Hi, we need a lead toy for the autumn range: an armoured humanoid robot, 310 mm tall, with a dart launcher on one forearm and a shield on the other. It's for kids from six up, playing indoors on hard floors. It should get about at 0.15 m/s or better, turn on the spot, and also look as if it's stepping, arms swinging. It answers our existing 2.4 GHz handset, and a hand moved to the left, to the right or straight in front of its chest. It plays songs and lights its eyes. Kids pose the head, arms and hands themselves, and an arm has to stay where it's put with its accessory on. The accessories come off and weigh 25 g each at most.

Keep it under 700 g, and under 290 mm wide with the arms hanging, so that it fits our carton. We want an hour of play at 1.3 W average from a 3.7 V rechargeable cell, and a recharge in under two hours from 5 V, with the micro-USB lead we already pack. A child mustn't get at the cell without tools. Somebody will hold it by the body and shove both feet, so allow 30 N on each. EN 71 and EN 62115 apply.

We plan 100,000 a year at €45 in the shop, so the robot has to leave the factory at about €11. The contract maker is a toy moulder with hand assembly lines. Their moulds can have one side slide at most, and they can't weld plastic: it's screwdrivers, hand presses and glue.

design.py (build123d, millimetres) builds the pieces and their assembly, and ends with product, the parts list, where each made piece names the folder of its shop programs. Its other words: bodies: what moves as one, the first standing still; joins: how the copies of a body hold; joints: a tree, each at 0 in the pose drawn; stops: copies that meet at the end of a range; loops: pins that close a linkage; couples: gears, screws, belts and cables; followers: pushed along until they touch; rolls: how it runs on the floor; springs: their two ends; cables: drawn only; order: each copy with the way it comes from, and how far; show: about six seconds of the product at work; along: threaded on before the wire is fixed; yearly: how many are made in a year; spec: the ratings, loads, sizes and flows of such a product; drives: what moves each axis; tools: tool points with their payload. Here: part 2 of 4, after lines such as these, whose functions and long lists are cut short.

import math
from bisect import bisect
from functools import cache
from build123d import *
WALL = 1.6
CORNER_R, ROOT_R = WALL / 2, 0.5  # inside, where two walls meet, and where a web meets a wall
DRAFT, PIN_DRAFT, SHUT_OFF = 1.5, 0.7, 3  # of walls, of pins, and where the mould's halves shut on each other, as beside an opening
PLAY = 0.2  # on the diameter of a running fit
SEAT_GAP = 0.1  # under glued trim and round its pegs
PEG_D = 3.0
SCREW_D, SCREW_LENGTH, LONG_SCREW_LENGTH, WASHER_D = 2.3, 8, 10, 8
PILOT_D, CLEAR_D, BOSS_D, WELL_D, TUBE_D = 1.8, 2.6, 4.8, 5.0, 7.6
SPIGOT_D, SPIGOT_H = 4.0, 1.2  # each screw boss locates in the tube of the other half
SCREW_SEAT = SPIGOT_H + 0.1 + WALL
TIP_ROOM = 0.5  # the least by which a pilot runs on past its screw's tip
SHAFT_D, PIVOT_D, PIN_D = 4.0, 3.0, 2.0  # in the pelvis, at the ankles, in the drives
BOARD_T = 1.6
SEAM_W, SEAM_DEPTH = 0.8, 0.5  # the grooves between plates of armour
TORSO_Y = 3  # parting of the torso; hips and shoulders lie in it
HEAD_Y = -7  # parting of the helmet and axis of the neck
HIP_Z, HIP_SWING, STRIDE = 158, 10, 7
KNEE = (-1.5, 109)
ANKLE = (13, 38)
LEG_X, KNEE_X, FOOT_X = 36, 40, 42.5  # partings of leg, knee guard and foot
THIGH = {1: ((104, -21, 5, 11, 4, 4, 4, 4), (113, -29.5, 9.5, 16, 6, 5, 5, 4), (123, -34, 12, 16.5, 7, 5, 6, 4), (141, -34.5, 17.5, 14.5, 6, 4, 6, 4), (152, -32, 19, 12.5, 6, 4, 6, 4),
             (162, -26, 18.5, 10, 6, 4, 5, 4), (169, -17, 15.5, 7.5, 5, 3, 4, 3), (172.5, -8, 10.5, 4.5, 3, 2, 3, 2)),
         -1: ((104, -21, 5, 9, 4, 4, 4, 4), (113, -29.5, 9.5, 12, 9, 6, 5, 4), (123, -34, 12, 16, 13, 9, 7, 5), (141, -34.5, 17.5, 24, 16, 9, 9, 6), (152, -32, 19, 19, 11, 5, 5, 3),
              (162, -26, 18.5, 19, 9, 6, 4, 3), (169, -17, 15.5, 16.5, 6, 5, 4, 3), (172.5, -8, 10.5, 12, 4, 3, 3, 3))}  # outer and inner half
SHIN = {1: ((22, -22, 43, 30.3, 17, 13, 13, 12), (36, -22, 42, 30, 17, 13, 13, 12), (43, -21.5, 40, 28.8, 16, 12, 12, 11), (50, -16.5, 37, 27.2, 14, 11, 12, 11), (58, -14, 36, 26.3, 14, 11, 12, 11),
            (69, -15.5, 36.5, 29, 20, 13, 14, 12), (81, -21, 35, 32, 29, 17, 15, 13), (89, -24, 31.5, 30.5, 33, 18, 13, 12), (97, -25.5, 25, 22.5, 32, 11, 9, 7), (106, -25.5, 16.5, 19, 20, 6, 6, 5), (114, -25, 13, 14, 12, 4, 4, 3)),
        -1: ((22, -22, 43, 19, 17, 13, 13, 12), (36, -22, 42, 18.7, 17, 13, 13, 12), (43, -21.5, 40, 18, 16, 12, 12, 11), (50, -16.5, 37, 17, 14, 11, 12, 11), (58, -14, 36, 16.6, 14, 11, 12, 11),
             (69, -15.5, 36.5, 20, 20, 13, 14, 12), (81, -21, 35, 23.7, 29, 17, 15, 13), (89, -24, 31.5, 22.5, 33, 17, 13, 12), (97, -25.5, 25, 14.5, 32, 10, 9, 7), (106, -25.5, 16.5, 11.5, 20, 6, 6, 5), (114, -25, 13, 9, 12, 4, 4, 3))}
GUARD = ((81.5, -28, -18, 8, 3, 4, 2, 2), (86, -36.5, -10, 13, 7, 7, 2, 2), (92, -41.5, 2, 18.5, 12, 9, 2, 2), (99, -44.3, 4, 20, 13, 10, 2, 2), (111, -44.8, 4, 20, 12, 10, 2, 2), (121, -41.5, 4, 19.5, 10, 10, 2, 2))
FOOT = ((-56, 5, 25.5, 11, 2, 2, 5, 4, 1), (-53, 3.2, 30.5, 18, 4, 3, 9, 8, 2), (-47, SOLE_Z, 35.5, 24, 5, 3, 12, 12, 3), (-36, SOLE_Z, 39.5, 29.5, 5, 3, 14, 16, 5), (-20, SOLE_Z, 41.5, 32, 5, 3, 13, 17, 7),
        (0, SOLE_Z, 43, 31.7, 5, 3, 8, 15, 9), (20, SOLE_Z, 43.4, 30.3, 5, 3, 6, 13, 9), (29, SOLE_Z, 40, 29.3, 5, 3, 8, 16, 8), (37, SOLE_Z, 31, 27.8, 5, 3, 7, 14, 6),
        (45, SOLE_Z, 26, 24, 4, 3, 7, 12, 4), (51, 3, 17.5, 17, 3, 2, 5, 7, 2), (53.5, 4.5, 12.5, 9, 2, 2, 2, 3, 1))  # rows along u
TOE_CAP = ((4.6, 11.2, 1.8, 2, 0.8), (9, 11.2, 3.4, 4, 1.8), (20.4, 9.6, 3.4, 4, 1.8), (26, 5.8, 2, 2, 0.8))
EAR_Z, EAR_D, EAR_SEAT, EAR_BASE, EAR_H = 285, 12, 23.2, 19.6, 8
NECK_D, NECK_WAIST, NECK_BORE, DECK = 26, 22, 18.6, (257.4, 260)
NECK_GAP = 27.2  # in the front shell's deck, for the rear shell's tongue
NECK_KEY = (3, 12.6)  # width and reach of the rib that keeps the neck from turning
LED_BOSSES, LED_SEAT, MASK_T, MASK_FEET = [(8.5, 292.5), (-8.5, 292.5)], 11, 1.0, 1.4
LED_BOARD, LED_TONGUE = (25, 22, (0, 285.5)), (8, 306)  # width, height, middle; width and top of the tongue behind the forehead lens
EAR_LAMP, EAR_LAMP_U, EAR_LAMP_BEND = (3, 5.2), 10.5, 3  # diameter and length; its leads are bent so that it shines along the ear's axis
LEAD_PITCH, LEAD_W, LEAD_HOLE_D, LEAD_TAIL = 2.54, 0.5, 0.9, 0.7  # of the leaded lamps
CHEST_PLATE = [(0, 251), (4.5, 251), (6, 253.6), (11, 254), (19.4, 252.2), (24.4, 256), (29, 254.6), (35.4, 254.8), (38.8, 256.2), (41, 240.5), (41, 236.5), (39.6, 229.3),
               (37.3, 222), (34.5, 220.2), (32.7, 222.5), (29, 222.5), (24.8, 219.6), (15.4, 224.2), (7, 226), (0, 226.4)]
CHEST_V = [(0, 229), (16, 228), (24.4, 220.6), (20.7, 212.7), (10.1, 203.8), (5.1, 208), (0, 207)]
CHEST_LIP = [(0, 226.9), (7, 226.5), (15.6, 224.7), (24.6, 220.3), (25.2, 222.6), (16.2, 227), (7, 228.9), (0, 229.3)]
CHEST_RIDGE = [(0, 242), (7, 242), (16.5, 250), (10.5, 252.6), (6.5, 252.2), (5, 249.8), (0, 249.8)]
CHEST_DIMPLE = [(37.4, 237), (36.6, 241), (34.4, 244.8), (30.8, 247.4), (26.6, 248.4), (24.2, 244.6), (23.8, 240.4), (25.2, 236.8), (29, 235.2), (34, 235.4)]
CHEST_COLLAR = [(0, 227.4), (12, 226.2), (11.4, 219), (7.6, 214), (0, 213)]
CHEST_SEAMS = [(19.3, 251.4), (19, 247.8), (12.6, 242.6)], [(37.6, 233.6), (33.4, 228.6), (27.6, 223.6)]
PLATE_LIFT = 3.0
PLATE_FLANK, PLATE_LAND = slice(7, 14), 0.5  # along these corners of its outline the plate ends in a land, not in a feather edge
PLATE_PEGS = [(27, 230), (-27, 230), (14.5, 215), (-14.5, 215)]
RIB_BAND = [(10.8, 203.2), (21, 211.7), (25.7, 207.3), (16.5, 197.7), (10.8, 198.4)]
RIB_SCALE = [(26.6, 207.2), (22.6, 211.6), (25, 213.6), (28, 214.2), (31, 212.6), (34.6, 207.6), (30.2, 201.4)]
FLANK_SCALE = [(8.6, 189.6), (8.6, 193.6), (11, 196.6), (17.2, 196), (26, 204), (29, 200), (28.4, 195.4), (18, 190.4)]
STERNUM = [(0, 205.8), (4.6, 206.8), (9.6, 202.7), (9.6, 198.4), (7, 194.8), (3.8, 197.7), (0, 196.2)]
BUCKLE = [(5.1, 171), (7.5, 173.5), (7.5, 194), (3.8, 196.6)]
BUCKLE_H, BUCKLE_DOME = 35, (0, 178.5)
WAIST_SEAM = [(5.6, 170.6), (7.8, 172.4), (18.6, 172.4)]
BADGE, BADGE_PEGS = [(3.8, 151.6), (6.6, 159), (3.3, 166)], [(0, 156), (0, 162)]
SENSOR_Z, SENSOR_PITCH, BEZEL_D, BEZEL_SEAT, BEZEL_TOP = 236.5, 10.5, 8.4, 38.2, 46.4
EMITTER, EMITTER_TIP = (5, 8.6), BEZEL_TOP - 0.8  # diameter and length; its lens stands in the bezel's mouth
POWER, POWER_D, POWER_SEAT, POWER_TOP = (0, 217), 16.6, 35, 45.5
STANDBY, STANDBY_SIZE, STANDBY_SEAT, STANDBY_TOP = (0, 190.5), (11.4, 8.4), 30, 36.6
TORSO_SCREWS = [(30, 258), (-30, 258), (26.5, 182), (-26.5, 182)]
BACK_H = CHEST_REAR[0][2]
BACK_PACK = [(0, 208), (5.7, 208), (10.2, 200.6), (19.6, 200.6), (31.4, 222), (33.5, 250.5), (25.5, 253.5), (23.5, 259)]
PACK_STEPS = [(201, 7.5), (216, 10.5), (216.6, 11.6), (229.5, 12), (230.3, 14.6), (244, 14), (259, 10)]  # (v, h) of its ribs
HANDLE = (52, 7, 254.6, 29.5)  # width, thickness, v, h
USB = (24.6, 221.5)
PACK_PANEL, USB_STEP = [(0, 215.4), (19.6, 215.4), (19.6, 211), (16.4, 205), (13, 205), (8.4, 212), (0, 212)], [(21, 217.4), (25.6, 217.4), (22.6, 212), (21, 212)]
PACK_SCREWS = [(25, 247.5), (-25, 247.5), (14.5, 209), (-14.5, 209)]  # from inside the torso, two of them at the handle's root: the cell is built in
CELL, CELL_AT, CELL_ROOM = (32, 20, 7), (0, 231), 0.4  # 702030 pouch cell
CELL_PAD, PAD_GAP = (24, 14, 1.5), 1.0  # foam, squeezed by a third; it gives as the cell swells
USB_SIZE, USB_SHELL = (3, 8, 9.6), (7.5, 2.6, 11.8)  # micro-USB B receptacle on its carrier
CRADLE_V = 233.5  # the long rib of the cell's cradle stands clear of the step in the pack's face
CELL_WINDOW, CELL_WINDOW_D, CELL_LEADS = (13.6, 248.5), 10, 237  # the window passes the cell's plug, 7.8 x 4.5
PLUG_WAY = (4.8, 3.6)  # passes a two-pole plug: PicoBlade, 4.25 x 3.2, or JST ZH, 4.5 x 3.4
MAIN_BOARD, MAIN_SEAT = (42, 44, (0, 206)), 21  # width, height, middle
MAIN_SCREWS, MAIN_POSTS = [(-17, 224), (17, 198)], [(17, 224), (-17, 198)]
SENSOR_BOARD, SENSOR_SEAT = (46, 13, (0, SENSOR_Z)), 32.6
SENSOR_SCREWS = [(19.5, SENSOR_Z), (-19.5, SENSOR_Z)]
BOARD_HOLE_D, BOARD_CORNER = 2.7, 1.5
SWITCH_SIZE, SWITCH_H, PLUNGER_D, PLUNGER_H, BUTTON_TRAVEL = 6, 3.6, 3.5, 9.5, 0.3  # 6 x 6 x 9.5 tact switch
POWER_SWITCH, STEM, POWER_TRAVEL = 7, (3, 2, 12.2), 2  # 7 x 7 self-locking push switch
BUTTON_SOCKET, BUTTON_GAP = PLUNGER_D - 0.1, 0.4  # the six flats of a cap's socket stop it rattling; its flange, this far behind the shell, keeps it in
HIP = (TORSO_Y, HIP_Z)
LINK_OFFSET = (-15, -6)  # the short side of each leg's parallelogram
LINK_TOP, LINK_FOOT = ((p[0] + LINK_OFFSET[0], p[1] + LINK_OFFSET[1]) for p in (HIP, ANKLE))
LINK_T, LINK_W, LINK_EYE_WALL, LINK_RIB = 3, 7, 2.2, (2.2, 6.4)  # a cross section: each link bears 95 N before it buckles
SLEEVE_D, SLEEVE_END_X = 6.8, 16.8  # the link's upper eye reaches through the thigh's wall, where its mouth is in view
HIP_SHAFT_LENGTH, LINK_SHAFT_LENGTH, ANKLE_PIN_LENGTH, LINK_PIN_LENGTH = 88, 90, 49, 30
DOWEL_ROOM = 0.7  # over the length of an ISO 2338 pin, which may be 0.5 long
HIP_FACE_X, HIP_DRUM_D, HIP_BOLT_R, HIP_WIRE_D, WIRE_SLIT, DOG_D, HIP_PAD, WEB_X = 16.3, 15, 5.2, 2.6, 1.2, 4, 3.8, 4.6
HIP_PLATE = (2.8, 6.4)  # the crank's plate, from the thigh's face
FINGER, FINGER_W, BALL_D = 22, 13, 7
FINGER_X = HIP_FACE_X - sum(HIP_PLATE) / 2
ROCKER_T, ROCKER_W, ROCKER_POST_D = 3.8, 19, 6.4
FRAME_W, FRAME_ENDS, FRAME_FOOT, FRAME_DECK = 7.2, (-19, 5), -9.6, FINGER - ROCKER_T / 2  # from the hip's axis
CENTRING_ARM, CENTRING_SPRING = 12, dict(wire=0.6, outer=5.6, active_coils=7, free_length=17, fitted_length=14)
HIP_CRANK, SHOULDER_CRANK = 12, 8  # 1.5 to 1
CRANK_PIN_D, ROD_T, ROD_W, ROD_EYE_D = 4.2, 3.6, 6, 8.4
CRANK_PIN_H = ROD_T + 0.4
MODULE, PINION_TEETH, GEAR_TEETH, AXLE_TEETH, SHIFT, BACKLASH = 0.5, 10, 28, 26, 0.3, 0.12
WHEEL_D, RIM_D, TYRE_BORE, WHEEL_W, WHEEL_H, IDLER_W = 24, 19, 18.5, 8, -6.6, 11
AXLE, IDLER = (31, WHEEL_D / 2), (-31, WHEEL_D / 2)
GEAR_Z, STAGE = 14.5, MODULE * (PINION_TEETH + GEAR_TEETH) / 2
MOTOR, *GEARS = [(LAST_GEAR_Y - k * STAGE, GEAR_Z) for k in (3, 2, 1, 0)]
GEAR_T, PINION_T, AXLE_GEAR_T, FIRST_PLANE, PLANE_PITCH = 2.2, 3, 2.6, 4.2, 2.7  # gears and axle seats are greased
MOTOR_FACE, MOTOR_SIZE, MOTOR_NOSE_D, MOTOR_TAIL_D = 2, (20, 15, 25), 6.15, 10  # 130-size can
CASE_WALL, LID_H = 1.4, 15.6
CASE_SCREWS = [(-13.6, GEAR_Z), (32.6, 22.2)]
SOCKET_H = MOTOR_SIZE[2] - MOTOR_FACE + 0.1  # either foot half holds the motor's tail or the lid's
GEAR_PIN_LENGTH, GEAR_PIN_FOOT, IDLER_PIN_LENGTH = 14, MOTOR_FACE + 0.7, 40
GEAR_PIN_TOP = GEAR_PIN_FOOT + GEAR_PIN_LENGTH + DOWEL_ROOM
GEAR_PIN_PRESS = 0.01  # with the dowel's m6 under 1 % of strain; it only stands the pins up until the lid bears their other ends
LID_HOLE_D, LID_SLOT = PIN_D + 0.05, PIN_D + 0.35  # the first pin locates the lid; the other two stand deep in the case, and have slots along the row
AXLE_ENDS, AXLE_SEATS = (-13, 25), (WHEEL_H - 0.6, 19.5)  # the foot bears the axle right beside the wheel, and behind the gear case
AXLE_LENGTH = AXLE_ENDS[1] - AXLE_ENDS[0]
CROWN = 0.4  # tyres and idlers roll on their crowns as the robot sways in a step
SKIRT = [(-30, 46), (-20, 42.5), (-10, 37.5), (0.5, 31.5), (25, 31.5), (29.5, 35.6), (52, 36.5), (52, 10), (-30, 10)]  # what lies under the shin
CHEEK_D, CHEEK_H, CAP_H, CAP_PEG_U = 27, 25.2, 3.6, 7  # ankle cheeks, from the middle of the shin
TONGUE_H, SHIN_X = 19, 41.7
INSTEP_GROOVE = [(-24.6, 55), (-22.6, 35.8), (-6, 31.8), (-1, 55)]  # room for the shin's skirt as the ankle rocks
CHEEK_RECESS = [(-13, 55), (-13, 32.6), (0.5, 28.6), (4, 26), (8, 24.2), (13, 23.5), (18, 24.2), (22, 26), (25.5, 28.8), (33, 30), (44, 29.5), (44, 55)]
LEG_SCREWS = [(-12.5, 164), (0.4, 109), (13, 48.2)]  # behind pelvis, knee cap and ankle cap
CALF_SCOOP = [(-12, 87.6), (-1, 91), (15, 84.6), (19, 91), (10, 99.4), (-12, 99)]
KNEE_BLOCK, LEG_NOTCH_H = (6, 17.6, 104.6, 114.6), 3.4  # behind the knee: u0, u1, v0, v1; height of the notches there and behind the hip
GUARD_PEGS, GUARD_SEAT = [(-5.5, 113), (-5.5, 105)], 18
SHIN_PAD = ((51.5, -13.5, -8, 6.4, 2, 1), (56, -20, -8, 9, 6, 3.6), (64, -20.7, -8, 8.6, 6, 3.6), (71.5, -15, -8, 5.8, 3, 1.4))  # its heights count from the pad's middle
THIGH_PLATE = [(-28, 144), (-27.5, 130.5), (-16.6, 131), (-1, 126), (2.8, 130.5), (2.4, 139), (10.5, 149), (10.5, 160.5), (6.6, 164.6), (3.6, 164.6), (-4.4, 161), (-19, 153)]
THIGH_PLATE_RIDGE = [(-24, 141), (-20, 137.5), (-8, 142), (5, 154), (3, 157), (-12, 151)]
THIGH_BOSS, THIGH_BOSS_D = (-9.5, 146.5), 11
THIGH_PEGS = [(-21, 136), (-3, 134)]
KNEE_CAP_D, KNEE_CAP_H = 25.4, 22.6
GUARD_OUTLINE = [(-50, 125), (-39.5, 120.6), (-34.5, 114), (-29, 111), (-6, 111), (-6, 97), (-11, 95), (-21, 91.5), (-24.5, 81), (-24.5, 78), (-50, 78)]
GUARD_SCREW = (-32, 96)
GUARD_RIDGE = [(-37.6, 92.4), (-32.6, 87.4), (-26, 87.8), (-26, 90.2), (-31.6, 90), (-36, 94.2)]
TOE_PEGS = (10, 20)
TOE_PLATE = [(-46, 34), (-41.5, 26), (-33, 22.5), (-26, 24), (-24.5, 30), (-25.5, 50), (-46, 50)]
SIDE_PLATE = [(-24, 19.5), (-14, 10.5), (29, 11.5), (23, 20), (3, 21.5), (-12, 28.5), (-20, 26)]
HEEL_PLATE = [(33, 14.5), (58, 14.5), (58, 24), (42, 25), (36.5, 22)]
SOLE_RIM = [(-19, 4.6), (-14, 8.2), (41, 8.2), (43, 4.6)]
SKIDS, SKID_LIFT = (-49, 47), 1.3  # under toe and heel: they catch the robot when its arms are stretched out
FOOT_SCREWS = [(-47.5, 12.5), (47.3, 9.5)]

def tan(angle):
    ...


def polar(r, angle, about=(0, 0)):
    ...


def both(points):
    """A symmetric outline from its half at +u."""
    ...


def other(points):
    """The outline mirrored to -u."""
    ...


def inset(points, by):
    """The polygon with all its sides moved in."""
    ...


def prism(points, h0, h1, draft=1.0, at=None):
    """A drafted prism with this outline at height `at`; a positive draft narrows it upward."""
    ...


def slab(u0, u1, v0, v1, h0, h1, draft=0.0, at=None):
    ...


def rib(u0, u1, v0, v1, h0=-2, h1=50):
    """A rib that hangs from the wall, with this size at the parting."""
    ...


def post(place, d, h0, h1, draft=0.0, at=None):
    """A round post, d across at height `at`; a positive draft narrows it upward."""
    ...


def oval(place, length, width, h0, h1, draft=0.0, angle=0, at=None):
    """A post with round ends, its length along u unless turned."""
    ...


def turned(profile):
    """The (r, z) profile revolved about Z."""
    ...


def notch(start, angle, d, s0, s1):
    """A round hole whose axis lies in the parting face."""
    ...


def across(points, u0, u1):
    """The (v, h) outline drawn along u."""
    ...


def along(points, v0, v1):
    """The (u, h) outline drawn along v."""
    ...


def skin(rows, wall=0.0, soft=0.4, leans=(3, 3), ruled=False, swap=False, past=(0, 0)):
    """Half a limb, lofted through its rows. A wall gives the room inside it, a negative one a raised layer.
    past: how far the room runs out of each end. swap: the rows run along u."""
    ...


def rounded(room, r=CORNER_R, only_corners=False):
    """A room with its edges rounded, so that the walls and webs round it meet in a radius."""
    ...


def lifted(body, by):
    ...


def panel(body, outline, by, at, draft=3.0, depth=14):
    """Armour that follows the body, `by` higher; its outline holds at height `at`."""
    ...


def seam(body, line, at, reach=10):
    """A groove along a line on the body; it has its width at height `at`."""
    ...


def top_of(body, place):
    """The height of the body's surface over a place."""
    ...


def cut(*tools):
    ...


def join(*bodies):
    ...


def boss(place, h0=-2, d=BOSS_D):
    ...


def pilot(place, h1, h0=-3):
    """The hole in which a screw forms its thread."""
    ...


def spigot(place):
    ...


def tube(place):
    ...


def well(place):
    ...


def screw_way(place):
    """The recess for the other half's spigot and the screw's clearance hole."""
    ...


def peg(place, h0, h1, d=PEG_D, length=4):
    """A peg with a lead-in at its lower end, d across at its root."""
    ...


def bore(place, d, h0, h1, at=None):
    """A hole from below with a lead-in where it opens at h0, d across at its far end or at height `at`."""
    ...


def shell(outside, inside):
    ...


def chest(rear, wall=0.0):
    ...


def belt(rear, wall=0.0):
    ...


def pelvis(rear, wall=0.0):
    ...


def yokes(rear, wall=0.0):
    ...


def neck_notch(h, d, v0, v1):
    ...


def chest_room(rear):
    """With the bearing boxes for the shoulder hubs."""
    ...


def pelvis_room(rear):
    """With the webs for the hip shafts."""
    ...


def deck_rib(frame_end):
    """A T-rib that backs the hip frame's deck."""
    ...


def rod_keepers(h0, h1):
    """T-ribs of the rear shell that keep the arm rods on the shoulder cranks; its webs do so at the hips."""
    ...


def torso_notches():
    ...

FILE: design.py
@cache
def torso_front_outside():
    front, neck = chest(False), TORSO_Y - HEAD_Y
    with BuildPart() as body:
        join(front)
        join(belt(False))
        join(pelvis(False))
        cut(*(seam(pelvis(False), line, 30, 6) for line in (WAIST_SEAM, other(WAIST_SEAM))))
        join(*yokes(False))
        join(prism([(-16.4, 252), (16.4, 252), (16.4, DECK[1]), (-16.4, DECK[1])], 0, 27, 0.6)
             & along(both([(17, -1), (15.8, neck + 5), (11, neck + 11.6), (5, neck + 14.8)]), 250, 262))  # collar
        join(*(panel(front, outline, by, at) for one, by, at in ((RIB_BAND, 2.4, 33), (RIB_SCALE, 1.5, 27), (FLANK_SCALE, 0.9, 28)) for outline in (one, other(one))))
        join(panel(front, both(STERNUM), 2.0, 36))
        join(prism(both(BUCKLE), 29, BUCKLE_H, 4, 33))
        join(oval(BUCKLE_DOME, 10.4, 7, BUCKLE_H - 0.5, BUCKLE_H + 1.0, 48, at=BUCKLE_H))
        join(*(spigot(p) for p in TORSO_SCREWS))
    return body.part


@cache
def torso_front_inside():
    room, neck, slot_end = chest(False, WALL), TORSO_Y - HEAD_Y, SHAFT_D / 2 - LINK_OFFSET[0]
    long, wide = STANDBY_SIZE
    boards = [(p, MAIN_SEAT) for p in MAIN_SCREWS] + [(p, SENSOR_SEAT) for p in SENSOR_SCREWS]
    with BuildPart() as body:
        join(chest_room(False))
        join(belt(False, WALL))
        join(pelvis_room(False))
        join(*yokes(False, WALL))
        join(slab(-5.6, 5.6, 173.4, 176.4, 25, BUCKLE_H - 2, 1, 30))
        cut(rib(-16.6, 16.6, DECK[0], 262), deck_rib(FRAME_ENDS[0]), *(boss(p) for p in TORSO_SCREWS))
        cut(*(rib(u - 2.4, u + 2.4, 146, 157.5, 11) for u in (-15.4, 15.4)))  # pads round the link shaft, which stops the legs
        cut(*(boss(p, h) for p, h in boards), *(boss(p, MAIN_SEAT, 3) for p in MAIN_POSTS))
        cut(boss(POWER, POWER_SEAT, POWER_D + 3.6), oval(STANDBY, long + 3.4, wide + 2.6, STANDBY_SEAT - 0.1, 40), oval((0, SENSOR_Z), 32.6, 11.6, BEZEL_SEAT, 50))
        join(*torso_notches(), neck_notch(neck, NECK_WAIST + PLAY, DECK[0] - 1, 262), neck_notch(neck, NECK_D + 0.4, DECK[0] - 2.4, DECK[0] - 0.25),
             slab(-NECK_GAP / 2, NECK_GAP / 2, DECK[0] - 0.6, 262, -1.5, neck, SHUT_OFF, neck),
             slab(-(NECK_KEY[0] + PLAY) / 2, (NECK_KEY[0] + PLAY) / 2, DECK[0] - 0.8, 262, neck + 8, neck + NECK_KEY[1] + PLAY, 1, neck + 10))
        join(across([(LINK_TOP[1] + v, h) for v, h in both([(SHAFT_D / 2 + 1.2, -1.5), (SHAFT_D / 2 + 0.18, 1.2), (SHAFT_D / 2 + 0.03, slot_end)])], -8, 8))  # the link shaft's slots in the webs
        join(*(slab(u - 4, u + 4, LINK_TOP[1] - SHAFT_D / 2 - 0.05, LINK_TOP[1] + SHAFT_D / 2 + 0.05, -1.4, slot_end, SHUT_OFF, -LINK_OFFSET[0]) for u in (-16, 16)))  # its slots in the flanks
        join(post(POWER, POWER_D + 0.4, POWER_SEAT - 1, 48, 0.6, 43), oval(STANDBY, long + 0.4, wide + 0.4, STANDBY_SEAT - 1, 38, 0.6, at=35),
             *(post((k * SENSOR_PITCH, SENSOR_Z), BEZEL_D + PLAY, BEZEL_SEAT - 1, 46, 1, 43.5) for k in (-1, 0, 1)))
        join(*(pilot(p, 17) for p in TORSO_SCREWS), *(pilot(p, max(top_of(room, p) - 0.6, h - BOARD_T + SCREW_LENGTH + TIP_ROOM), h - 1) for p, h in boards),
             *(post(p, PEG_D + 2 * SEAT_GAP, 27, 46) for p in PLATE_PEGS), *(post(p, PEG_D + 2 * SEAT_GAP, 22, 34) for p in BADGE_PEGS))
    return body.part


def make_torso_front():
    return shell(torso_front_outside(), torso_front_inside())


def plug_way(h0, h1):
    u, v = (size / 2 for size in PLUG_WAY)
    return slab(-u, u, -v, v, h0, h1, 0.6, h1)


def rear_tongues():
    """They reach into the front shell: one closes round the neck, two keep the link shaft in its slots."""
    reach, tip, half = SHAFT_D / 2 + LINK_OFFSET[0] + 0.1, HEAD_Y - TORSO_Y + 0.1, (NECK_GAP - PLAY) / 2
    return [slab(-half - 2, half + 2, DECK[0] + 0.05, DECK[1] - 0.05, tip, 0.5, -0.6, 0) & slab(-half, half, 250, 265, tip - 1, 1, -SHUT_OFF, tip),
            *(slab(u - 0.7, u + 0.7, LINK_TOP[1] - SHAFT_D / 2 + 0.1, LINK_TOP[1] + SHAFT_D / 2 - 0.1, reach, 0.5, -0.3, 0) for u in (-WEB_X, WEB_X))]


@cache
def torso_rear_outside():
    with BuildPart() as body:
        join(chest(True))
        join(belt(True))
        join(pelvis(True))
        join(*yokes(True))
        join(slab(-16.4, 16.4, 252, DECK[1], 0, 19, 0.6), prism(both([(9.6, 173), (3.6, 179.6)]), 22.6, 25.6, 4, 24))
        join(*rear_tongues(), *rod_keepers(-SHOULDER_CRANK - 3.5, 0.5))
        cut(*(well(p) for p in TORSO_SCREWS), *(post(p, SPIGOT_D + PLAY, BACK_H - SPIGOT_H - 0.1, 30) for p in PACK_SCREWS))
    return body.part


@cache
def torso_rear_inside():
    with BuildPart() as body:
        join(chest_room(True))
        join(belt(True, WALL))
        join(pelvis_room(True))
        join(*yokes(True, WALL))
        cut(rib(-16.6, 16.6, DECK[0], 262), deck_rib(FRAME_ENDS[1]), *(tube(p) for p in TORSO_SCREWS), *(boss(p, BACK_H - SCREW_SEAT, 7) for p in PACK_SCREWS))
        cut(*rod_keepers(-SHOULDER_CRANK - 4, 50))
        join(*torso_notches(), neck_notch(HEAD_Y - TORSO_Y, NECK_WAIST + PLAY, DECK[0] - 1, 262), *(screw_way(p) for p in TORSO_SCREWS))
        join(*(post(p, CLEAR_D, 17, 24) for p in PACK_SCREWS), post(CELL_WINDOW, CELL_WINDOW_D, 17, 24), Pos(*USB) * Rot(0, 0, 90) * plug_way(17, 24))
    return body.part


def make_torso_rear():
    return shell(torso_rear_outside(), torso_rear_inside())


@cache
def chest_plate_outside():
    front = chest(False)
    with BuildPart() as body:
        join(lifted(front, PLATE_LIFT) & prism(both(CHEST_PLATE), 12, 50, 1, 32))
        join(lifted(front, PLATE_LIFT - 1.3) & prism(both(CHEST_V), 12, 50, 1, 38))
        join(panel(front, both(CHEST_RIDGE), PLATE_LIFT + 0.7, 40), panel(front, both(CHEST_LIP), PLATE_LIFT + 0.9, 44, 1.5, 8))
        join(panel(front, both(CHEST_COLLAR), PLATE_LIFT - 0.5, 43, 3, 6))
        cut(*(seam(lifted(front, PLATE_LIFT), line, 36) for one in CHEST_SEAMS for line in (one, other(one))))
        cut(*(prism(outline, 15, 50, -3, 36) - lifted(front, PLATE_LIFT - 1.1) for outline in (CHEST_DIMPLE, other(CHEST_DIMPLE))))
    return body.part


def plate_lands():
    """Steps of the core that blunt the plate's rim, where it lies on the chest's steep flanks."""
    rims = [[Vector(*p) for p in inset(both(CHEST_PLATE), by)[PLATE_FLANK]] for by in (-0.4, PLATE_LAND, 1.5)]
    rims = [[*(a + (b - a) * k / 3 for a, b in zip(rim, rim[1:]) for k in range(3)), rim[-1]] for rim in rims]
    sections = []
    for outer, land, inner in zip(*rims):
        top = top_of(chest(False), (land.X, land.Y)) + SEAT_GAP
        toe = outer + (outer - land).normalized() * (top - 5) * tan(2 * SHUT_OFF)
        sections.append(Wire.make_polygon([(p.X, p.Y, h) for p, h in ((toe, 5), (inner, 5), (inner, top), (outer, top))]))
    step = Solid.make_loft(sections, ruled=True)
    return step, step.mirror(Plane.YZ)


@cache
def chest_plate_inside():
    with BuildPart() as body:
        join(lifted(chest(False), SEAT_GAP))
        join(*plate_lands())
        cut(*(peg(p, top_of(chest(False), p) - 4, 50) for p in PLATE_PEGS))
        join(post(POWER, POWER_D + 0.5, 30, 50), *(post((k * SENSOR_PITCH, SENSOR_Z), BEZEL_D + PLAY, 30, 50) for k in (-1, 0, 1)))
    return body.part


def make_chest_plate():
    return shell(chest_plate_outside(), chest_plate_inside())


def badge_outside():
    return lifted(pelvis(False), 2.2) & prism(both(BADGE), 22, 36, 8, 30)


def badge_inside():
    return lifted(pelvis(False), SEAT_GAP).cut(*(peg(p, top_of(pelvis(False), p) - 3.5, 40) for p in BADGE_PEGS))


def make_pelvis_badge():
    return shell(badge_outside(), badge_inside())


def pack(wall=0.0):
    """The back pack, whose face steps down in ribs."""
    steps = [(v + wall / 3, h - wall) for v, h in PACK_STEPS]
    return prism(inset(both(BACK_PACK), wall), -bool(wall), 16, 9, 0) & across([(190, -2), (190, steps[0][1]), *steps, (270, steps[-1][1]), (270, -2)], -40, 40)


def pocket(place, size, room, deeper):
    """What a cradle's ribs give up for a bought part."""
    (u, v), top = (side / 2 + room for side in size[:2]), size[2] + deeper
    return Pos(*place) * slab(-u, u, -v, v, -1.5, top, 0.6, top)


@cache
def back_cover_outside():
    width, thick, v, h = HANDLE
    chevron = [(0, 247.6), (11, 247.6), (22, 242), (19, 238), (15, 242.6), (0, 242.6)]
    with BuildPart() as body:
        join(pack())
        join(oval((0, v), width - 6, thick, 3, h - 1.2, 1, at=h - 8), oval((0, v), width - 6.4, thick - 0.4, h - 1.2, h, 40))
        join(prism(both(chevron), 12.6, 15.2, 8), prism(USB_STEP, 9, 11.5, 5, 11))
        cut(prism(both(PACK_PANEL), 6, 13, -8, 9) - lifted(pack(), -0.6))
        join(*(spigot(p) for p in PACK_SCREWS))
    return body.part


@cache
def back_cover_inside():
    width, thick, v, h = HANDLE
    (long, wide, _), (u0, v0) = CELL, CELL_AT
    with BuildPart() as body:
        join(rounded(pack(WALL) - rib(u0 - long / 2 - 3, u0 + long / 2 + 3, CRADLE_V - 0.6, CRADLE_V + 0.6), only_corners=True))  # the cradle's long rib
        join(rounded(oval((0, v), width - 6 - 2 * WALL, thick - 2 * WALL - 0.4, -1, h - WALL, 1, at=h - 8), only_corners=True))
        cut(*(rib(u0 + u - 0.6, u0 + u + 0.6, v0 - wide / 2 - 3, v0 + wide / 2 + 3) for u in (-6.5, 6.5)))  # its cross ribs
        cut(*(boss(p) for p in PACK_SCREWS), rib(USB[0] - 2.8, 34, USB[1] - 5.3, USB[1] + 5.3))
        join(pocket(CELL_AT, CELL, CELL_ROOM, PAD_GAP), *(pilot(p, top_of(pack(WALL), p) - 0.6) for p in PACK_SCREWS))
        join(Pos(*USB) * slab(-USB_SIZE[0] / 2, USB_SIZE[0] / 2, -USB_SIZE[1] / 2, USB_SIZE[1] / 2, -1.5, USB_SIZE[2] + 0.1, 0.6, USB_SIZE[2] + 3), oval(USB, USB_SHELL[0] + PLAY, USB_SHELL[1] + PLAY, 5, 16, angle=90))
    return body.part


def make_back_cover():
    return shell(back_cover_outside(), back_cover_inside())


def make_sensor_bezel():
    """Three tubes on a light-tight box, with a chamber each for the two emitters and the receiver."""
    r, bore_r, seat, top = BEZEL_D / 2, (EMITTER[0] + PLAY) / 2, BEZEL_SEAT - SENSOR_SEAT - 0.05, BEZEL_TOP - SENSOR_SEAT
    length, width, chamber = 2 * SENSOR_PITCH + 11.4, 11.4, EMITTER_TIP - SENSOR_SEAT - EMITTER[1] + 1.05
    mouth = turned([(bore_r, seat), (r, seat), (r - 0.1, top - 0.4), (r - 0.5, top), (r - 1, top), (bore_r + 0.15, top - 1.6)])
    with BuildPart() as bezel:
        join(oval((0, 0), length, width, 0, seat, 1), *(Pos(k * SENSOR_PITCH, 0) * mouth for k in (-1, 0, 1)))
        cut(slab(-4.8, 4.8, -4.4, 4.4, -1, seat - 1.2, 1, 0), *(post((k * SENSOR_PITCH, 0), 8.6, -1, seat - 1.2, 1, 0) for k in (-1, 1)))
        cut(*(post((k * SENSOR_PITCH, 0), 2 * bore_r, 0, seat) for k in (-1, 0, 1)), *(post((k * SENSOR_PITCH, 0), EMITTER[0] + 1.1, 0, chamber) for k in (-1, 1)))
    return bezel.part


def button_socket():
    return prism([polar(BUTTON_SOCKET / math.sqrt(3), 60 * k) for k in range(6)], 0, PLUNGER_H, 0)


def make_power_button():
    r, seat, top = POWER_D / 2, POWER_SEAT - MAIN_SEAT - BUTTON_GAP, POWER_TOP - MAIN_SEAT
    with BuildPart() as button:
        with BuildSketch(Plane.XZ):
            Polygon((0, top - 0.2), (r - 3, top - 0.5), (r - 2.6, top - 1), (r - 2, top), (r - 0.7, top), (r - 0.12, top - 0.8), (r, seat), (r + 1.1, seat), (r + 1.1, seat - 1.2), (r - 1.5, seat - 1.2),
                    (r - 1.7, top - 2.4), (3.3, top - 2.4), (3.1, STEM[2] - 2.8), (0.8, STEM[2] - 2.8), (0.7, top - 2.4), (0, top - 2.4), align=None)
        revolve(axis=Axis.Z)
        Box(STEM[0] - 0.08, STEM[1] - 0.08, STEM[2], align=(Align.CENTER, Align.CENTER, Align.MIN), mode=Mode.SUBTRACT)
    return button.part


def make_standby_button():
    (long, wide), seat, top = STANDBY_SIZE, STANDBY_SEAT - MAIN_SEAT - 0.1 - BUTTON_GAP, STANDBY_TOP - MAIN_SEAT
    with BuildPart() as button:
        with BuildSketch(Plane.XY.offset(seat - 1.4)):
            SlotOverall(long + 2.4, wide + 1.8)
        extrude(amount=1.4)
        join(oval((0, 0), long, wide, seat, top - 0.8, 0.6), oval((0, 0), long - 2, wide - 2, top - 0.8, top, 35))
        cut(button_socket(), post((0, 0), 2.6, 0, top - 2))
    return button.part


def bare_board(size, holes, leads=(), tongue=None):
    width, height, (u0, v0) = size
    with BuildPart() as board:
        with BuildSketch() as outline:
            Rectangle(width, height)
            if tongue:
                Rectangle(tongue[0], tongue[1] - v0, align=(Align.CENTER, Align.MIN))
            fillet(outline.vertices(), BOARD_CORNER)
            for places, d in ((holes, BOARD_HOLE_D), (leads, LEAD_HOLE_D)):
                for u, v in places:
                    with Locations((u - u0, v - v0)):
                        Circle(d / 2, mode=Mode.SUBTRACT)
        extrude(amount=BOARD_T)
    return board.part


def lead_holes(u, v):
    """For a lamp on each side of the middle."""
    return [(side * u, v + k * LEAD_PITCH / 2) for side in (1, -1) for k in (1, -1)]


def make_main_board():
    return bare_board(MAIN_BOARD, other(MAIN_SCREWS))


def make_sensor_board():
    return bare_board(SENSOR_BOARD, SENSOR_SCREWS, lead_holes(SENSOR_PITCH, SENSOR_Z))


def make_led_board():
    return bare_board(LED_BOARD, LED_BOSSES, lead_holes(EAR_LAMP_U, EAR_Z), LED_TONGUE)


# ================================================================ legs (half: 1 the outer, -1 the inner)
def thigh(half, wall=0.0):
    return skin(THIGH[half], wall, 0.4)


def shin(half, wall=0.0):
    return skin(SHIN[half], wall, 0.4, (4, 4), past=(bool(wall), 0))


def from_leg(x, h, half):
    """A height over the plane x, as a height over the leg's parting."""
    return h + half * (x - LEG_X)

def shin_pad(half, wall=0.0):
    rows = [(v, u0, u1, from_leg(SHIN_X - 1, h, half), a0, min(d0, 0.4 * from_leg(SHIN_X - 1, h, half)), 1, 0.3) for v, u0, u1, h, a0, d0 in SHIN_PAD]
    return skin(tuple(rows), wall, 0.3)


def hip_points():
    """Round the hip's axis: the crank's screw, the way for the motor's wires and the two dogs."""
    return [polar(HIP_BOLT_R, angle, HIP) for angle in (90, 270, 0, 180)]


@cache
def leg_outside(half):
    cheek, knee = from_leg(SHIN_X, CHEEK_H, half), from_leg(KNEE_X, GUARD_SEAT - 0.1, half)
    with BuildPart() as body:
        join(shin(half))
        cut(prism(SKIRT, -1, 40, -1, 0))
        cut(prism(CALF_SCOOP, 6, 40, -2, 22) - lifted(shin(half), -SEAM_DEPTH))
        join(post(ANKLE, CHEEK_D, 0, cheek, 1, cheek), post(ANKLE, 6.6, cheek - 0.5, cheek + 1, 2, cheek))
        join(thigh(half))
        join(shin_pad(half), slab(*KNEE_BLOCK, 0, from_leg(SHIN_X - 2, 10, half), 1.5), post(KNEE, 18, 6, knee, 1, knee))
        if half > 0:
            join(*(spigot(p) for p in LEG_SCREWS))
        else:
            join(post(HIP, HIP_DRUM_D + 2, 15, LEG_X - HIP_FACE_X, 1))
            cut(post(KNEE, KNEE_CAP_D + 0.6, knee - 0.3, 30, -20) - post(KNEE, 17, 0, 31), *(well(p) for p in LEG_SCREWS))
    return body.part


@cache
def leg_inside(half):
    cheek, knee = from_leg(SHIN_X, CHEEK_H, half), from_leg(KNEE_X, GUARD_SEAT - 0.1, half)
    (screw, wires, *dogs), across_link = hip_points(), math.degrees(math.atan2(LINK_OFFSET[1], LINK_OFFSET[0])) + 90
    with BuildPart() as body:
        join(shin(half, WALL))
        join(thigh(half, WALL))
        join(post(ANKLE, CHEEK_D - 2 * WALL, -1.5, cheek - WALL, 1, cheek), rounded(post(KNEE, 18 - 2 * WALL, 3, knee - WALL, 1, knee), only_corners=True),
             slab(7, 16, 106.2, 113, -1.5, from_leg(SHIN_X - 2, 8.4, half), 1.5, 0))
        cut(boss(ANKLE, from_leg(FOOT_X, TONGUE_H + 0.25, half), 6.6))
        if half > 0:
            join(shin_pad(half, WALL))
            cut(*(boss(p) for p in LEG_SCREWS), boss(HIP, 1, 7.4), oval(LINK_TOP, 9, 1.4, LINK_SHAFT_LENGTH / 2 - LEG_X + 0.3, 14, -1, across_link))  # the rib keeps the link on its shaft
            join(*(pilot(p, depth) for p, depth in zip(LEG_SCREWS, (7.6, 18, 19))), bore(HIP, SHAFT_D + 0.15, 1, HIP_SHAFT_LENGTH / 2 - LEG_X + 0.3))
            join(*(post(p, PEG_D + 2 * SEAT_GAP, 10, 20) for p in THIGH_PEGS))
        else:
            face = LEG_X - HIP_FACE_X
            cut(oval(LINK_TOP, 16, 10.4, 12, 30, -3, across_link, 17) - lifted(thigh(half, WALL), WALL - 3), boss(HIP, face - HIP_PAD, HIP_DRUM_D + 1))
            join(post(HIP, HIP_DRUM_D + 0.2, 12, face - HIP_PAD))
            cut(post(KNEE, KNEE_CAP_D + 3, knee - 0.2 - WALL, 30, -20), *(tube(p) for p in LEG_SCREWS))
            join(*(screw_way(p) for p in LEG_SCREWS), *(post(p, d, 14, 26) for p, d in ((HIP, SHAFT_D + 0.15), (screw, CLEAR_D), *((p, DOG_D + 0.1) for p in dogs))))
            join(Pos(*wires) * plug_way(14, face + 0.5))
            swing = math.hypot(*LINK_OFFSET) * math.radians(HIP_SWING)  # the slot's ends stop the leg
            join(oval(LINK_TOP, 2 * swing + SLEEVE_D + 0.25, SLEEVE_D + 0.7, 12, 28, angle=across_link))
        join(bore(ANKLE, PIVOT_D + 0.1, from_leg(FOOT_X, TONGUE_H + 0.25, half), from_leg(SHIN_X, ANKLE_PIN_LENGTH / 2 + 0.2, half)))  # blind: the two halves shut the ankle pin in
        join(*(post((ANKLE[0] + u, ANKLE[1]), PEG_D + PLAY, cheek - 4, 35) for u in (-CAP_PEG_U, CAP_PEG_U)),
             *(post(p, PEG_D + PLAY, knee - 4, 30) for p in GUARD_PEGS))
        join(slab(13.4, 20, 110.8, 118, -1.5, LEG_NOTCH_H, SHUT_OFF, 0), slab(15, 21, 159.4, 163.6, -1.5, LEG_NOTCH_H, 1, 0))  # the notches behind knee and hip
    return body.part


@cache
def leg_shell(half):
    return shell(leg_outside(half), leg_inside(half))


@cache
def thigh_plate_outside():
    with BuildPart() as body:
        join(lifted(thigh(1), 3.6) & prism(THIGH_PLATE, 6, 24, 5, 14))
        join(lifted(thigh(1), 5.4) & prism(THIGH_PLATE_RIDGE, 12, 22, 14, 17))
        join(Pos(*THIGH_BOSS) * turned([(0, 16), (THIGH_BOSS_D / 2 + 0.4, 16), (THIGH_BOSS_D / 2, 19.4), (THIGH_BOSS_D / 2 - 1.6, 20.6), (0, 21)]))
    return body.part


@cache
def thigh_plate_inside():
    with BuildPart() as body:
        join(lifted(thigh(1), SEAT_GAP))
        join(lifted(thigh(1), 1.9) & prism(inset(THIGH_PLATE, 2), 7, 20, 5, 14))
        join(post(THIGH_BOSS, THIGH_BOSS_D - 2 * WALL, 12, 18.8, 8, 18))
        cut(*(peg(p, top_of(thigh(1), p) - 3.5, 30) for p in THIGH_PEGS))
    return body.part


@cache
def make_left_thigh_plate():
    return shell(thigh_plate_outside(), thigh_plate_inside())


def guard(wall=0.0):
    return skin(GUARD, wall, 0.35, (6, 1), past=(0, 2 * bool(wall)))


def under_knee_cap():
    """The block of the core that forms the cap's underside."""
    return [polar(KNEE_CAP_D / 2 + 0.8, 15 + 30 * k, KNEE) for k in range(12)]


@cache
def guard_outside(half):
    r, h = KNEE_CAP_D / 2, KNEE_CAP_H
    with BuildPart() as body:
        join(guard() & prism(GUARD_OUTLINE, -1, 25, 1, 10), prism(under_knee_cap(), 0, GUARD_SEAT - 0.02, SHUT_OFF, GUARD_SEAT))
        join(Pos(*KNEE) * turned([(0, GUARD_SEAT - 1), (r + 0.1, GUARD_SEAT - 1), (r, h - 2), (r - 2.6, h), (7.4, h), (6.6, h - 0.8), (4.6, h - 0.8), (3.8, h), (0, h)]))
        join(*(oval((-20.5, 98.6 + 4.2 * k), 13, 2.6, 19, 21, 12, 12, 20) for k in range(3)))
        join(panel(guard(), GUARD_RIDGE, 1.2, 14, 2, 7))
        if half > 0:
            join(spigot(GUARD_SCREW))
        else:
            cut(well(GUARD_SCREW))
    return body.part


@cache
def guard_inside(half):
    with BuildPart() as body:
        join(guard(WALL))
        join(prism(inset(under_knee_cap(), -0.1), -1.5, GUARD_SEAT, SHUT_OFF, GUARD_SEAT), post(KNEE, KNEE_CAP_D - 4, 10, KNEE_CAP_H - 2.4), slab(-26.8, -10, 78, 96.8, -1.5, 9, SHUT_OFF, 9))
        cut(*(peg(p, GUARD_SEAT - 3, 25) for p in GUARD_PEGS))
        if half > 0:
            cut(boss(KNEE, GUARD_SEAT, 3), boss(GUARD_SCREW))
            join(pilot(GUARD_SCREW, top_of(guard(WALL), GUARD_SCREW) - 0.6))
        else:
            cut(tube(GUARD_SCREW))
            join(screw_way(GUARD_SCREW), post(KNEE, WELL_D, GUARD_SEAT, 25))  # the inner cap is open over the leg's screw
    return body.part


@cache
def guard_shell(half):
    return shell(guard_outside(half), guard_inside(half))


def make_ankle_cap():
    r = CHEEK_D / 2
    with BuildPart() as cap:
        with BuildSketch(Plane.XZ):
            Polygon((0, CAP_H), (5.4, CAP_H), (6.4, CAP_H - 0.9), (7.4, CAP_H - 0.9), (8, CAP_H - 0.3), (9.6, CAP_H - 0.3), (r - 0.2, 0.9), (r - 0.1, 0), (r - 3, 0),
                    (9, 1.3), (0, 1.3), align=None)
        revolve(axis=Axis.Z)
        join(*(peg((u, 0), -2.6, 2) for u in (-CAP_PEG_U, CAP_PEG_U)))
    return cap.part


def foot(wall=0.0):
    return skin(FOOT, wall, 0.7, (0.2, 9), swap=True)


def ankle_room(wall=0.0):
    """What the foot gives up for the shin."""
    recess = prism(inset(CHEEK_RECESS, -wall), TONGUE_H - wall, 40, -2)
    return prism(inset(INSTEP_GROOVE, -wall), -2, 40, -1, 0), recess if wall else recess.fillet(ROOT_R, recess.edges().group_by(Axis.Z)[0])


@cache
def foot_skin():
    with BuildPart() as body:
        join(foot())
        join(foot(-1.3) & prism(SIDE_PLATE, 15, 40, 3, 28), foot(-1.4) & prism(TOE_PLATE, 0, 40, 1.5, 20), foot(-1.1) & prism(HEEL_PLATE, 0, 40, 1.5, 20),
             panel(foot(), SOLE_RIM, 1.1, 28, 1.5))
        join(post(ANKLE, 9.6, 0, TONGUE_H + 1, 1, TONGUE_H), *(oval((u, SKID_LIFT + 1.3), 6, 2.6, 0, 6, 2) for u in SKIDS))
        cut(*ankle_room())
    return body.part


@cache
def foot_outside(half):
    with BuildPart() as body:
        join(foot_skin())
        if half > 0:
            join(*(spigot(p) for p in FOOT_SCREWS))
        else:
            cut(*(well(p) for p in FOOT_SCREWS))
    return body.part


@cache
def foot_room(seat):
    """With the socket for the motor's tail and the webs for idler and axle; the low web behind the gear case is only a pad, and has no radius."""
    link = LINK_T / 2 + 0.2
    socket = boss(MOTOR, SOCKET_H, MOTOR_TAIL_D + 3) - post(MOTOR, MOTOR_TAIL_D + PLAY, 0, 51, 0.6, SOCKET_H + 2.2)
    webs = [rib(u - 0.5, u + 0.5, 0, 50, h) for u, h in ((IDLER[0], IDLER_W / 2 + 1.2), (AXLE[0], seat + 0.8))]
    tall = 1 if seat > TONGUE_H else 2
    with BuildPart() as body:
        join(rounded(foot(WALL) - ankle_room(WALL) - [socket, *webs[:tall]], ROOT_R, True))
        cut(*webs[tall:], boss(IDLER, IDLER_W / 2 + 0.3), boss(LINK_FOOT, link, 6), boss(ANKLE, 12, 6.4))
        join(bore(IDLER, PIN_D + 0.05, IDLER_W / 2 + 0.3, IDLER_PIN_LENGTH / 2 + 0.2),
             bore(LINK_FOOT, PIVOT_D + 0.05, link, (LINK_PIN_LENGTH + DOWEL_ROOM) / 2), bore(ANKLE, PIVOT_D + 0.15, 12, TONGUE_H + 0.1))
        join(slab(IDLER[0] - 10.2, IDLER[0] + 10.2, 0, 7, -1.5, IDLER_W / 2 + 0.8, SHUT_OFF, 0))  # the idler's opening
        join(slab(-9.6, 7.6, 28, 50, -1.5, link + 0.6, 1, 0), *(notch((FOOT[0][0], z), 0, PEG_D + PLAY, -1, 5) for z in TOE_PEGS))  # for link and wires, for the toe cap
    return body.part


@cache
def foot_inside(half, side):
    """A web from sole to instep carries the axle's seat: in one half beside the wheel, in the other behind the gear case."""
    seat, end = (abs(pair[side * half > 0]) for pair in (AXLE_SEATS, AXLE_ENDS))
    with BuildPart() as body:
        join(foot_room(seat))
        cut(*(boss(p) if half > 0 else tube(p) for p in FOOT_SCREWS), boss(AXLE, seat, 4.4))
        if half < 0:
            u, v = FOOT_SCREWS[1]
            cut(rib(u, u + TUBE_D, v - 2.7, v + 3.5))  # ties the heel screw's tube to the wall
        join(bore(AXLE, PIN_D + 0.15, seat, end + 0.2), slab(AXLE[0] - 10.4, AXLE[0] + 10.4, 0, 7, -1.5, min(seat + 0.3, 18), SHUT_OFF, 0))
        join(*(pilot(p, top_of(foot(WALL), p) - 1.5) if half > 0 else screw_way(p) for p in FOOT_SCREWS))
    return body.part


def foot_shell(half, side):
    return shell(foot_outside(half), foot_inside(half, side))


def make_toe_cap():
    with BuildPart() as cap:
        join(skin(TOE_CAP, 0, 0, ruled=True))
        join(*(peg((0, z), -3.5, 1) for z in TOE_PEGS))
    return cap.part


# ================================================================ foot drive
def gear_outline(teeth, shift):
    """Involute teeth of 20 degrees, one of them on +u."""
    pitch = MODULE * teeth / 2
    base, tip, root = pitch * math.cos(math.radians(20)), pitch + MODULE * (1 + shift) - 0.04 * (shift > 0), pitch - MODULE * (1.25 - shift)
    involute = lambda r: math.tan(a := math.acos(base / r)) - a
    half = (MODULE * (math.pi / 2 + 2 * shift * tan(20)) - BACKLASH / 2) / (2 * pitch) + involute(pitch)
    low = max(base, root)
    flank = [(r, math.degrees(half - involute(r))) for r in (low, (low + tip) / 2, tip)]
    edges, step = [], 360 / teeth
    for k in range(teeth):
        rise, fall = ([polar(r, k * step + way * a) for r, a in flank] for way in (-1, 1))
        gap = [polar(root, k * step + flank[0][1]), polar(root, (k + 1) * step - flank[0][1])]
        edges += [Edge.make_three_point_arc(*rise), Edge.make_line(rise[-1], fall[-1]), Edge.make_three_point_arc(*fall[::-1]), Edge.make_line(*gap)]
        if low > root:
            edges += [Edge.make_line(fall[0], gap[0]), Edge.make_line(gap[1], polar(low, (k + 1) * step - flank[0][1]))]
    return Face(Wire(edges))


def make_pinion():
    with BuildPart() as pinion:
        extrude(gear_outline(PINION_TEETH, SHIFT), 4.5, (0, 0, 1))
        cut(post((0, 0), PIN_D - 0.05, -1, 6))
    return pinion.part


def make_compound_gear():
    with BuildPart() as gear:
        extrude(gear_outline(GEAR_TEETH, -SHIFT), GEAR_T, (0, 0, 1))
        extrude(Pos(0, 0, GEAR_T) * gear_outline(PINION_TEETH, SHIFT), PINION_T, (0, 0, 1))
        cut(post((0, 0), PIN_D + 0.12, -1, 7))
    return gear.part


def make_axle_gear():
    with BuildPart() as gear:
        extrude(gear_outline(AXLE_TEETH, -SHIFT), AXLE_GEAR_T, (0, 0, 1))
        join(post((0, 0), 5, AXLE_GEAR_T, LID_H - 0.2 - plane_h(3)))
        cut(post((0, 0), PIN_D - 0.05, -1, 7))
    return gear.part


def plane_h(stage):
    return FIRST_PLANE + stage * PLANE_PITCH


def gear_turns():
    """How the pinion, the three compound gears and the axle gear stand, so that each tooth lies in a gap."""
    turns, shafts = [0], [MOTOR, *GEARS, AXLE]
    for a, b, teeth in zip(shafts, shafts[1:], (GEAR_TEETH, GEAR_TEETH, GEAR_TEETH, AXLE_TEETH)):
        line = math.degrees(math.atan2(b[1] - a[1], b[0] - a[0]))
        turns.append(line + 180 + 180 / teeth + (line - turns[-1]) * PINION_TEETH / teeth)
    return turns


def case_outline(wall):
    """The room round the gears."""
    r = MODULE * (GEAR_TEETH / 2 + 1) + 0.3 + wall
    with BuildSketch() as outline:
        SlotCenterPoint(((MOTOR[0] + GEARS[2][0]) / 2, GEAR_Z), GEARS[2], 2 * r)
        with Locations(AXLE):
            Circle(r - 0.5)
        if wall:
            Polygon(GEARS[2], (GEARS[2][0], GEAR_Z + r), CASE_SCREWS[1], polar(r - 0.5, 30, AXLE), align=None)
            with Locations(*CASE_SCREWS):
                Circle(BOSS_D / 2 + wall - 0.9)
    return outline.sketch


def motor_outline(grow=0.0):
    with BuildSketch() as outline:
        Circle(MOTOR_SIZE[0] / 2 + grow)
        Rectangle(30, MOTOR_SIZE[1] + 2 * grow, mode=Mode.INTERSECT)
    return outline.sketch


def make_gear_case():
    floor = MOTOR_FACE + CASE_WALL
    with BuildPart() as case:
        extrude(Pos(0, 0, MOTOR_FACE) * case_outline(CASE_WALL + 0.1), LID_H - MOTOR_FACE, (0, 0, 1), taper=0.8)
        extrude(Pos(*MOTOR, MOTOR_FACE) * motor_outline(CASE_WALL + 0.1), CASE_WALL, (0, 0, 1))
        extrude(Pos(*MOTOR, MOTOR_FACE) * motor_outline(CASE_WALL + 0.1), 8, (0, 0, -1), taper=0.6)  # the motor's cradle
        seat = extrude(Pos(*MOTOR, MOTOR_FACE - 8) * motor_outline(0.14), 8, (0, 0, 1), taper=0.6, mode=Mode.PRIVATE).solid()
        cut(seat.fillet(ROOT_R, seat.edges().filter_by_position(Axis.Z, MOTOR_FACE - 7, MOTOR_FACE + 1)))
        extrude(Pos(0, 0, LID_H) * case_outline(0), LID_H - floor, (0, 0, -1), taper=1, mode=Mode.SUBTRACT)
        fillet(case.edges(Select.LAST).group_by(Axis.Z)[0], CASE_WALL / 2)
        join(post(CASE_SCREWS[0], BOSS_D, floor, LID_H, 1, LID_H), *(post(p, 4, floor, plane_h(k) - 0.2, 1) for k, p in enumerate(GEARS)), post(AXLE, 4.4, floor, floor + 3, 1))
        cut(post(MOTOR, MOTOR_NOSE_D + 0.1, 0, floor + 0.1), post(AXLE, PIN_D + 0.15, MOTOR_FACE, LID_H, -PIN_DRAFT), *(post(p, PIN_D - GEAR_PIN_PRESS, GEAR_PIN_FOOT, LID_H) for p in GEARS),
            *(post(p, PILOT_D, floor + 1, LID_H + 1, -1, LID_H - 3) for p in CASE_SCREWS))
    return case.part


def make_gear_lid():
    top = LID_H + CASE_WALL
    with BuildPart() as lid:
        extrude(Pos(0, 0, LID_H) * case_outline(CASE_WALL), CASE_WALL, (0, 0, 1))
        join(*(post(p, 4.2, plane_h(k) + GEAR_T + PINION_T + 0.2, LID_H, -0.6) for k, p in enumerate(GEARS)), *(post(p, 4.2, top, GEAR_PIN_TOP + 0.9) for p in GEARS))
        join(lid_tail())
        cut(post(GEARS[0], LID_HOLE_D, 0, GEAR_PIN_TOP), *(oval(p, LID_SLOT, LID_HOLE_D, 0, GEAR_PIN_TOP) for p in GEARS[1:]))
        cut(post(AXLE, PIN_D + PLAY, 0, 30), *(post(p, CLEAR_D, 0, 30) for p in CASE_SCREWS))
    return lid.part


def lid_tail():
    """The lid's counterpart of the motor's tail."""
    return post(MOTOR, MOTOR_TAIL_D, LID_H + CASE_WALL, SOCKET_H + 1.9, 0.6, SOCKET_H) - post(MOTOR, MOTOR_TAIL_D - 2.8, GEAR_PIN_TOP, 30, -0.6)


def spoked(outer, width, bore_d, flange=0.0):
    """A wheel cored from both sides, with its web in the middle; without a flange it is crowned."""
    r, mid, hub = outer / 2, width / 2, 2.6
    with BuildPart() as wheel:
        with BuildSketch(Plane.XZ) as profile:
            with BuildLine():
                Polyline((r - 0.8, 0), (r - 1.9, 0), (r - 2, mid - 0.8), (hub, mid - 0.8), (hub - 0.1, 0), (bore_d / 2, 0),
                         (bore_d / 2, width), (hub - 0.1, width), (hub, mid + 0.8), (r - 2, mid + 0.8), (r - 1.9, width), (r - 0.8, width))
                if flange:
                    Polyline((r - 0.8, width), (r - 0.08, width - 0.6), (r, 0.8), (r + flange, 0.8), (r + flange, 0), (r - 0.8, 0))
                else:
                    crown((r - 0.8, width), (r - 0.8, 0), r)
            make_face()
            fillet(profile.vertices().filter_by_position(Axis.Y, mid - 1, mid + 1), CORNER_R)  # where the web meets hub and rim
        revolve(axis=Axis.Z)
    return wheel.part


def crown(upper, lower, r):
    """A tread between two corners, with broken edges."""
    high, low = (r - CROWN, upper[1] - 0.5), (r - CROWN, lower[1] + 0.5)
    add([Edge.make_line(upper, high), Edge.make_three_point_arc(high, (r, (upper[1] + lower[1]) / 2), low), Edge.make_line(low, lower)])


def make_wheel():
    return spoked(RIM_D, WHEEL_W, PIN_D - 0.05, 1)


def make_idler():
    return spoked(WHEEL_D, IDLER_W, PIN_D + PLAY)


def make_tyre():
    r, width = WHEEL_D / 2, WHEEL_W - 1.2
    with BuildPart() as tyre:
        with BuildSketch(Plane.XZ):
            with BuildLine():
                Polyline((r - 0.9, 0), (TYRE_BORE / 2, 0), (TYRE_BORE / 2, width), (r - 0.9, width))
                crown((r - 0.9, width), (r - 0.9, 0), r)
            make_face()
        revolve(axis=Axis.Z)
    return tyre.part


def rod(d, length):
    with BuildPart() as pin:
        Cylinder(d / 2, length)
        chamfer(pin.edges().filter_by(GeomType.CIRCLE), 0.3)
    return pin.part


def make_axle():
    return rod(PIN_D, AXLE_LENGTH)


def make_idler_pin():
    return rod(PIN_D, IDLER_PIN_LENGTH)


def make_ankle_pin():
    return rod(PIVOT_D, ANKLE_PIN_LENGTH)


def make_hip_shaft():
    return rod(SHAFT_D, HIP_SHAFT_LENGTH)


def make_link_shaft():
    return rod(SHAFT_D, LINK_SHAFT_LENGTH)


# ================================================================ walking linkage
def make_leg_link():
    """Ribbed on both faces; its sleeve has a funnel for the link shaft."""
    length, (wide, high), end, r = math.dist(LINK_FOOT, LINK_TOP), (size / 2 for size in LINK_RIB), FOOT_X - SLEEVE_END_X, (SHAFT_D + 0.12) / 2
    with BuildPart() as link:
        with BuildSketch():
            Polygon(*both([(2.3, 0), (2.3, 12), (LINK_W / 2, 24), (LINK_W / 2, length)]), align=None)
            Circle(PIVOT_D / 2 + LINK_EYE_WALL)
            Circle((PIVOT_D + 0.12) / 2, mode=Mode.SUBTRACT)
            with Locations((0, length)):
                Circle(SHAFT_D / 2 + LINK_EYE_WALL)
        extrude(amount=LINK_T / 2, both=True)
        join(across([(13, -1), (13, 1), (28, high), (length - 16, high), (length - 6, 1), (length - 6, -1), (length - 16, -high), (28, -high)], -wide, wide))
        join(post((0, length), SLEEVE_D, LINK_T / 2, end, 0.55, end))
        cut(Pos(0, length) * turned([(0, -3), (r, -3), (r, LINK_T / 2), (r + 0.22, end - 1), (r + 0.75, end), (0, end)]))
    return link.part


def crank_pin():
    r = CRANK_PIN_D / 2
    return turned([(0, 0), (r, 0), (r, CRANK_PIN_H - 0.6), (r - 0.4, CRANK_PIN_H), (0, CRANK_PIN_H)])


@cache
def make_right_hip_crank():
    """Its drum is screwed to the thigh, its finger works the rocker, its pin the arm rod."""
    low, high = HIP_PLATE
    screw, wires, *dogs = ((u - HIP[0], v - HIP[1]) for u, v in hip_points())
    with BuildPart() as crank:
        with BuildSketch(Plane.XY.offset(low)):
            Circle(HIP_DRUM_D / 2 + 0.8)
            SlotCenterPoint((HIP_CRANK / 2, 0), (HIP_CRANK, 0), 6.6)
            Polygon(*both([(FINGER_W / 2, 0), (FINGER_W / 2, 8), (2.7, FINGER - 2.6), (2.7, FINGER)]), align=None)
        extrude(amount=high - low)
        join(post((0, 0), HIP_DRUM_D, 0, low), post((0, 0), HIP_DRUM_D + 1.6, low - 0.5, low), Pos(HIP_CRANK, 0, high) * crank_pin())
        join(*(peg(p, 0.2 - HIP_PAD, 1, DOG_D, HIP_PAD) for p in dogs), Pos(0, FINGER, (low + high) / 2) * Solid.make_sphere(BALL_D / 2) & post((0, FINGER), BALL_D + 1, low, high))
        cut(post((0, 0), SHAFT_D + 0.15, -1, 9), post(screw, PILOT_D, -1, 9), post(wires, HIP_WIRE_D, -1, 9), post((HIP_CRANK, 0), PILOT_D, 0, 12), *(post(p, 3, 1.8, 9) for p in dogs))
        cut(slab(-WIRE_SLIT / 2, WIRE_SLIT / 2, -HIP_DRUM_D, wires[1], -1, 9))  # the motor's wires are laid in from the side
    return crank.part


def spring_window():
    """The outline and depth of the pockets in rocker and hip frame, each of which holds half of the centring spring."""
    end, r = CENTRING_SPRING["fitted_length"] / 2, CENTRING_SPRING["outer"] / 2 + 0.1
    return both([(end / 2, -CENTRING_ARM - r - 1.6), (end, -CENTRING_ARM - r), (end, r - CENTRING_ARM)]), r


def make_rocker():
    (window, depth), t, fork = spring_window(), ROCKER_T / 2, (BALL_D + PLAY) / 2
    with BuildPart() as rocker:
        with BuildSketch():
            Polygon(*both([(FINGER_X - 2, -ROCKER_W / 2), (FINGER_X + 3, -fork - 3.6), (FINGER_X + 3, -fork - 0.6), (FINGER_X + 2.2, -fork),
                           (FINGER_X + 2.2, fork), (FINGER_X + 3, fork + 0.6), (FINGER_X + 3, fork + 3.6), (FINGER_X - 2, ROCKER_W / 2)]), align=None)
            with Locations((FINGER_X + 2.2, 0), (-FINGER_X - 2.2, 0)):
                RectangleRounded(10, 2 * fork, 1, mode=Mode.SUBTRACT)
            Circle((ROCKER_POST_D + 0.15) / 2, mode=Mode.SUBTRACT)
        extrude(amount=t, both=True)
        join(prism(inset(window, -WALL), -t, depth + WALL - t, 0.6))
        cut(prism(window, -t - 1, depth - t, 0.6, 0))
    return rocker.part


def frame_pins():
    """The slide that forms the seats of both shafts."""
    pins = [sagittal(0) * post(p, SHAFT_D - 0.08, -FRAME_W, 20) for p in ((0, 0), LINK_OFFSET)]
    return slab(14, 26, LINK_OFFSET[0] - 4, 4, LINK_OFFSET[1] - 4, 4).fuse(*pins)
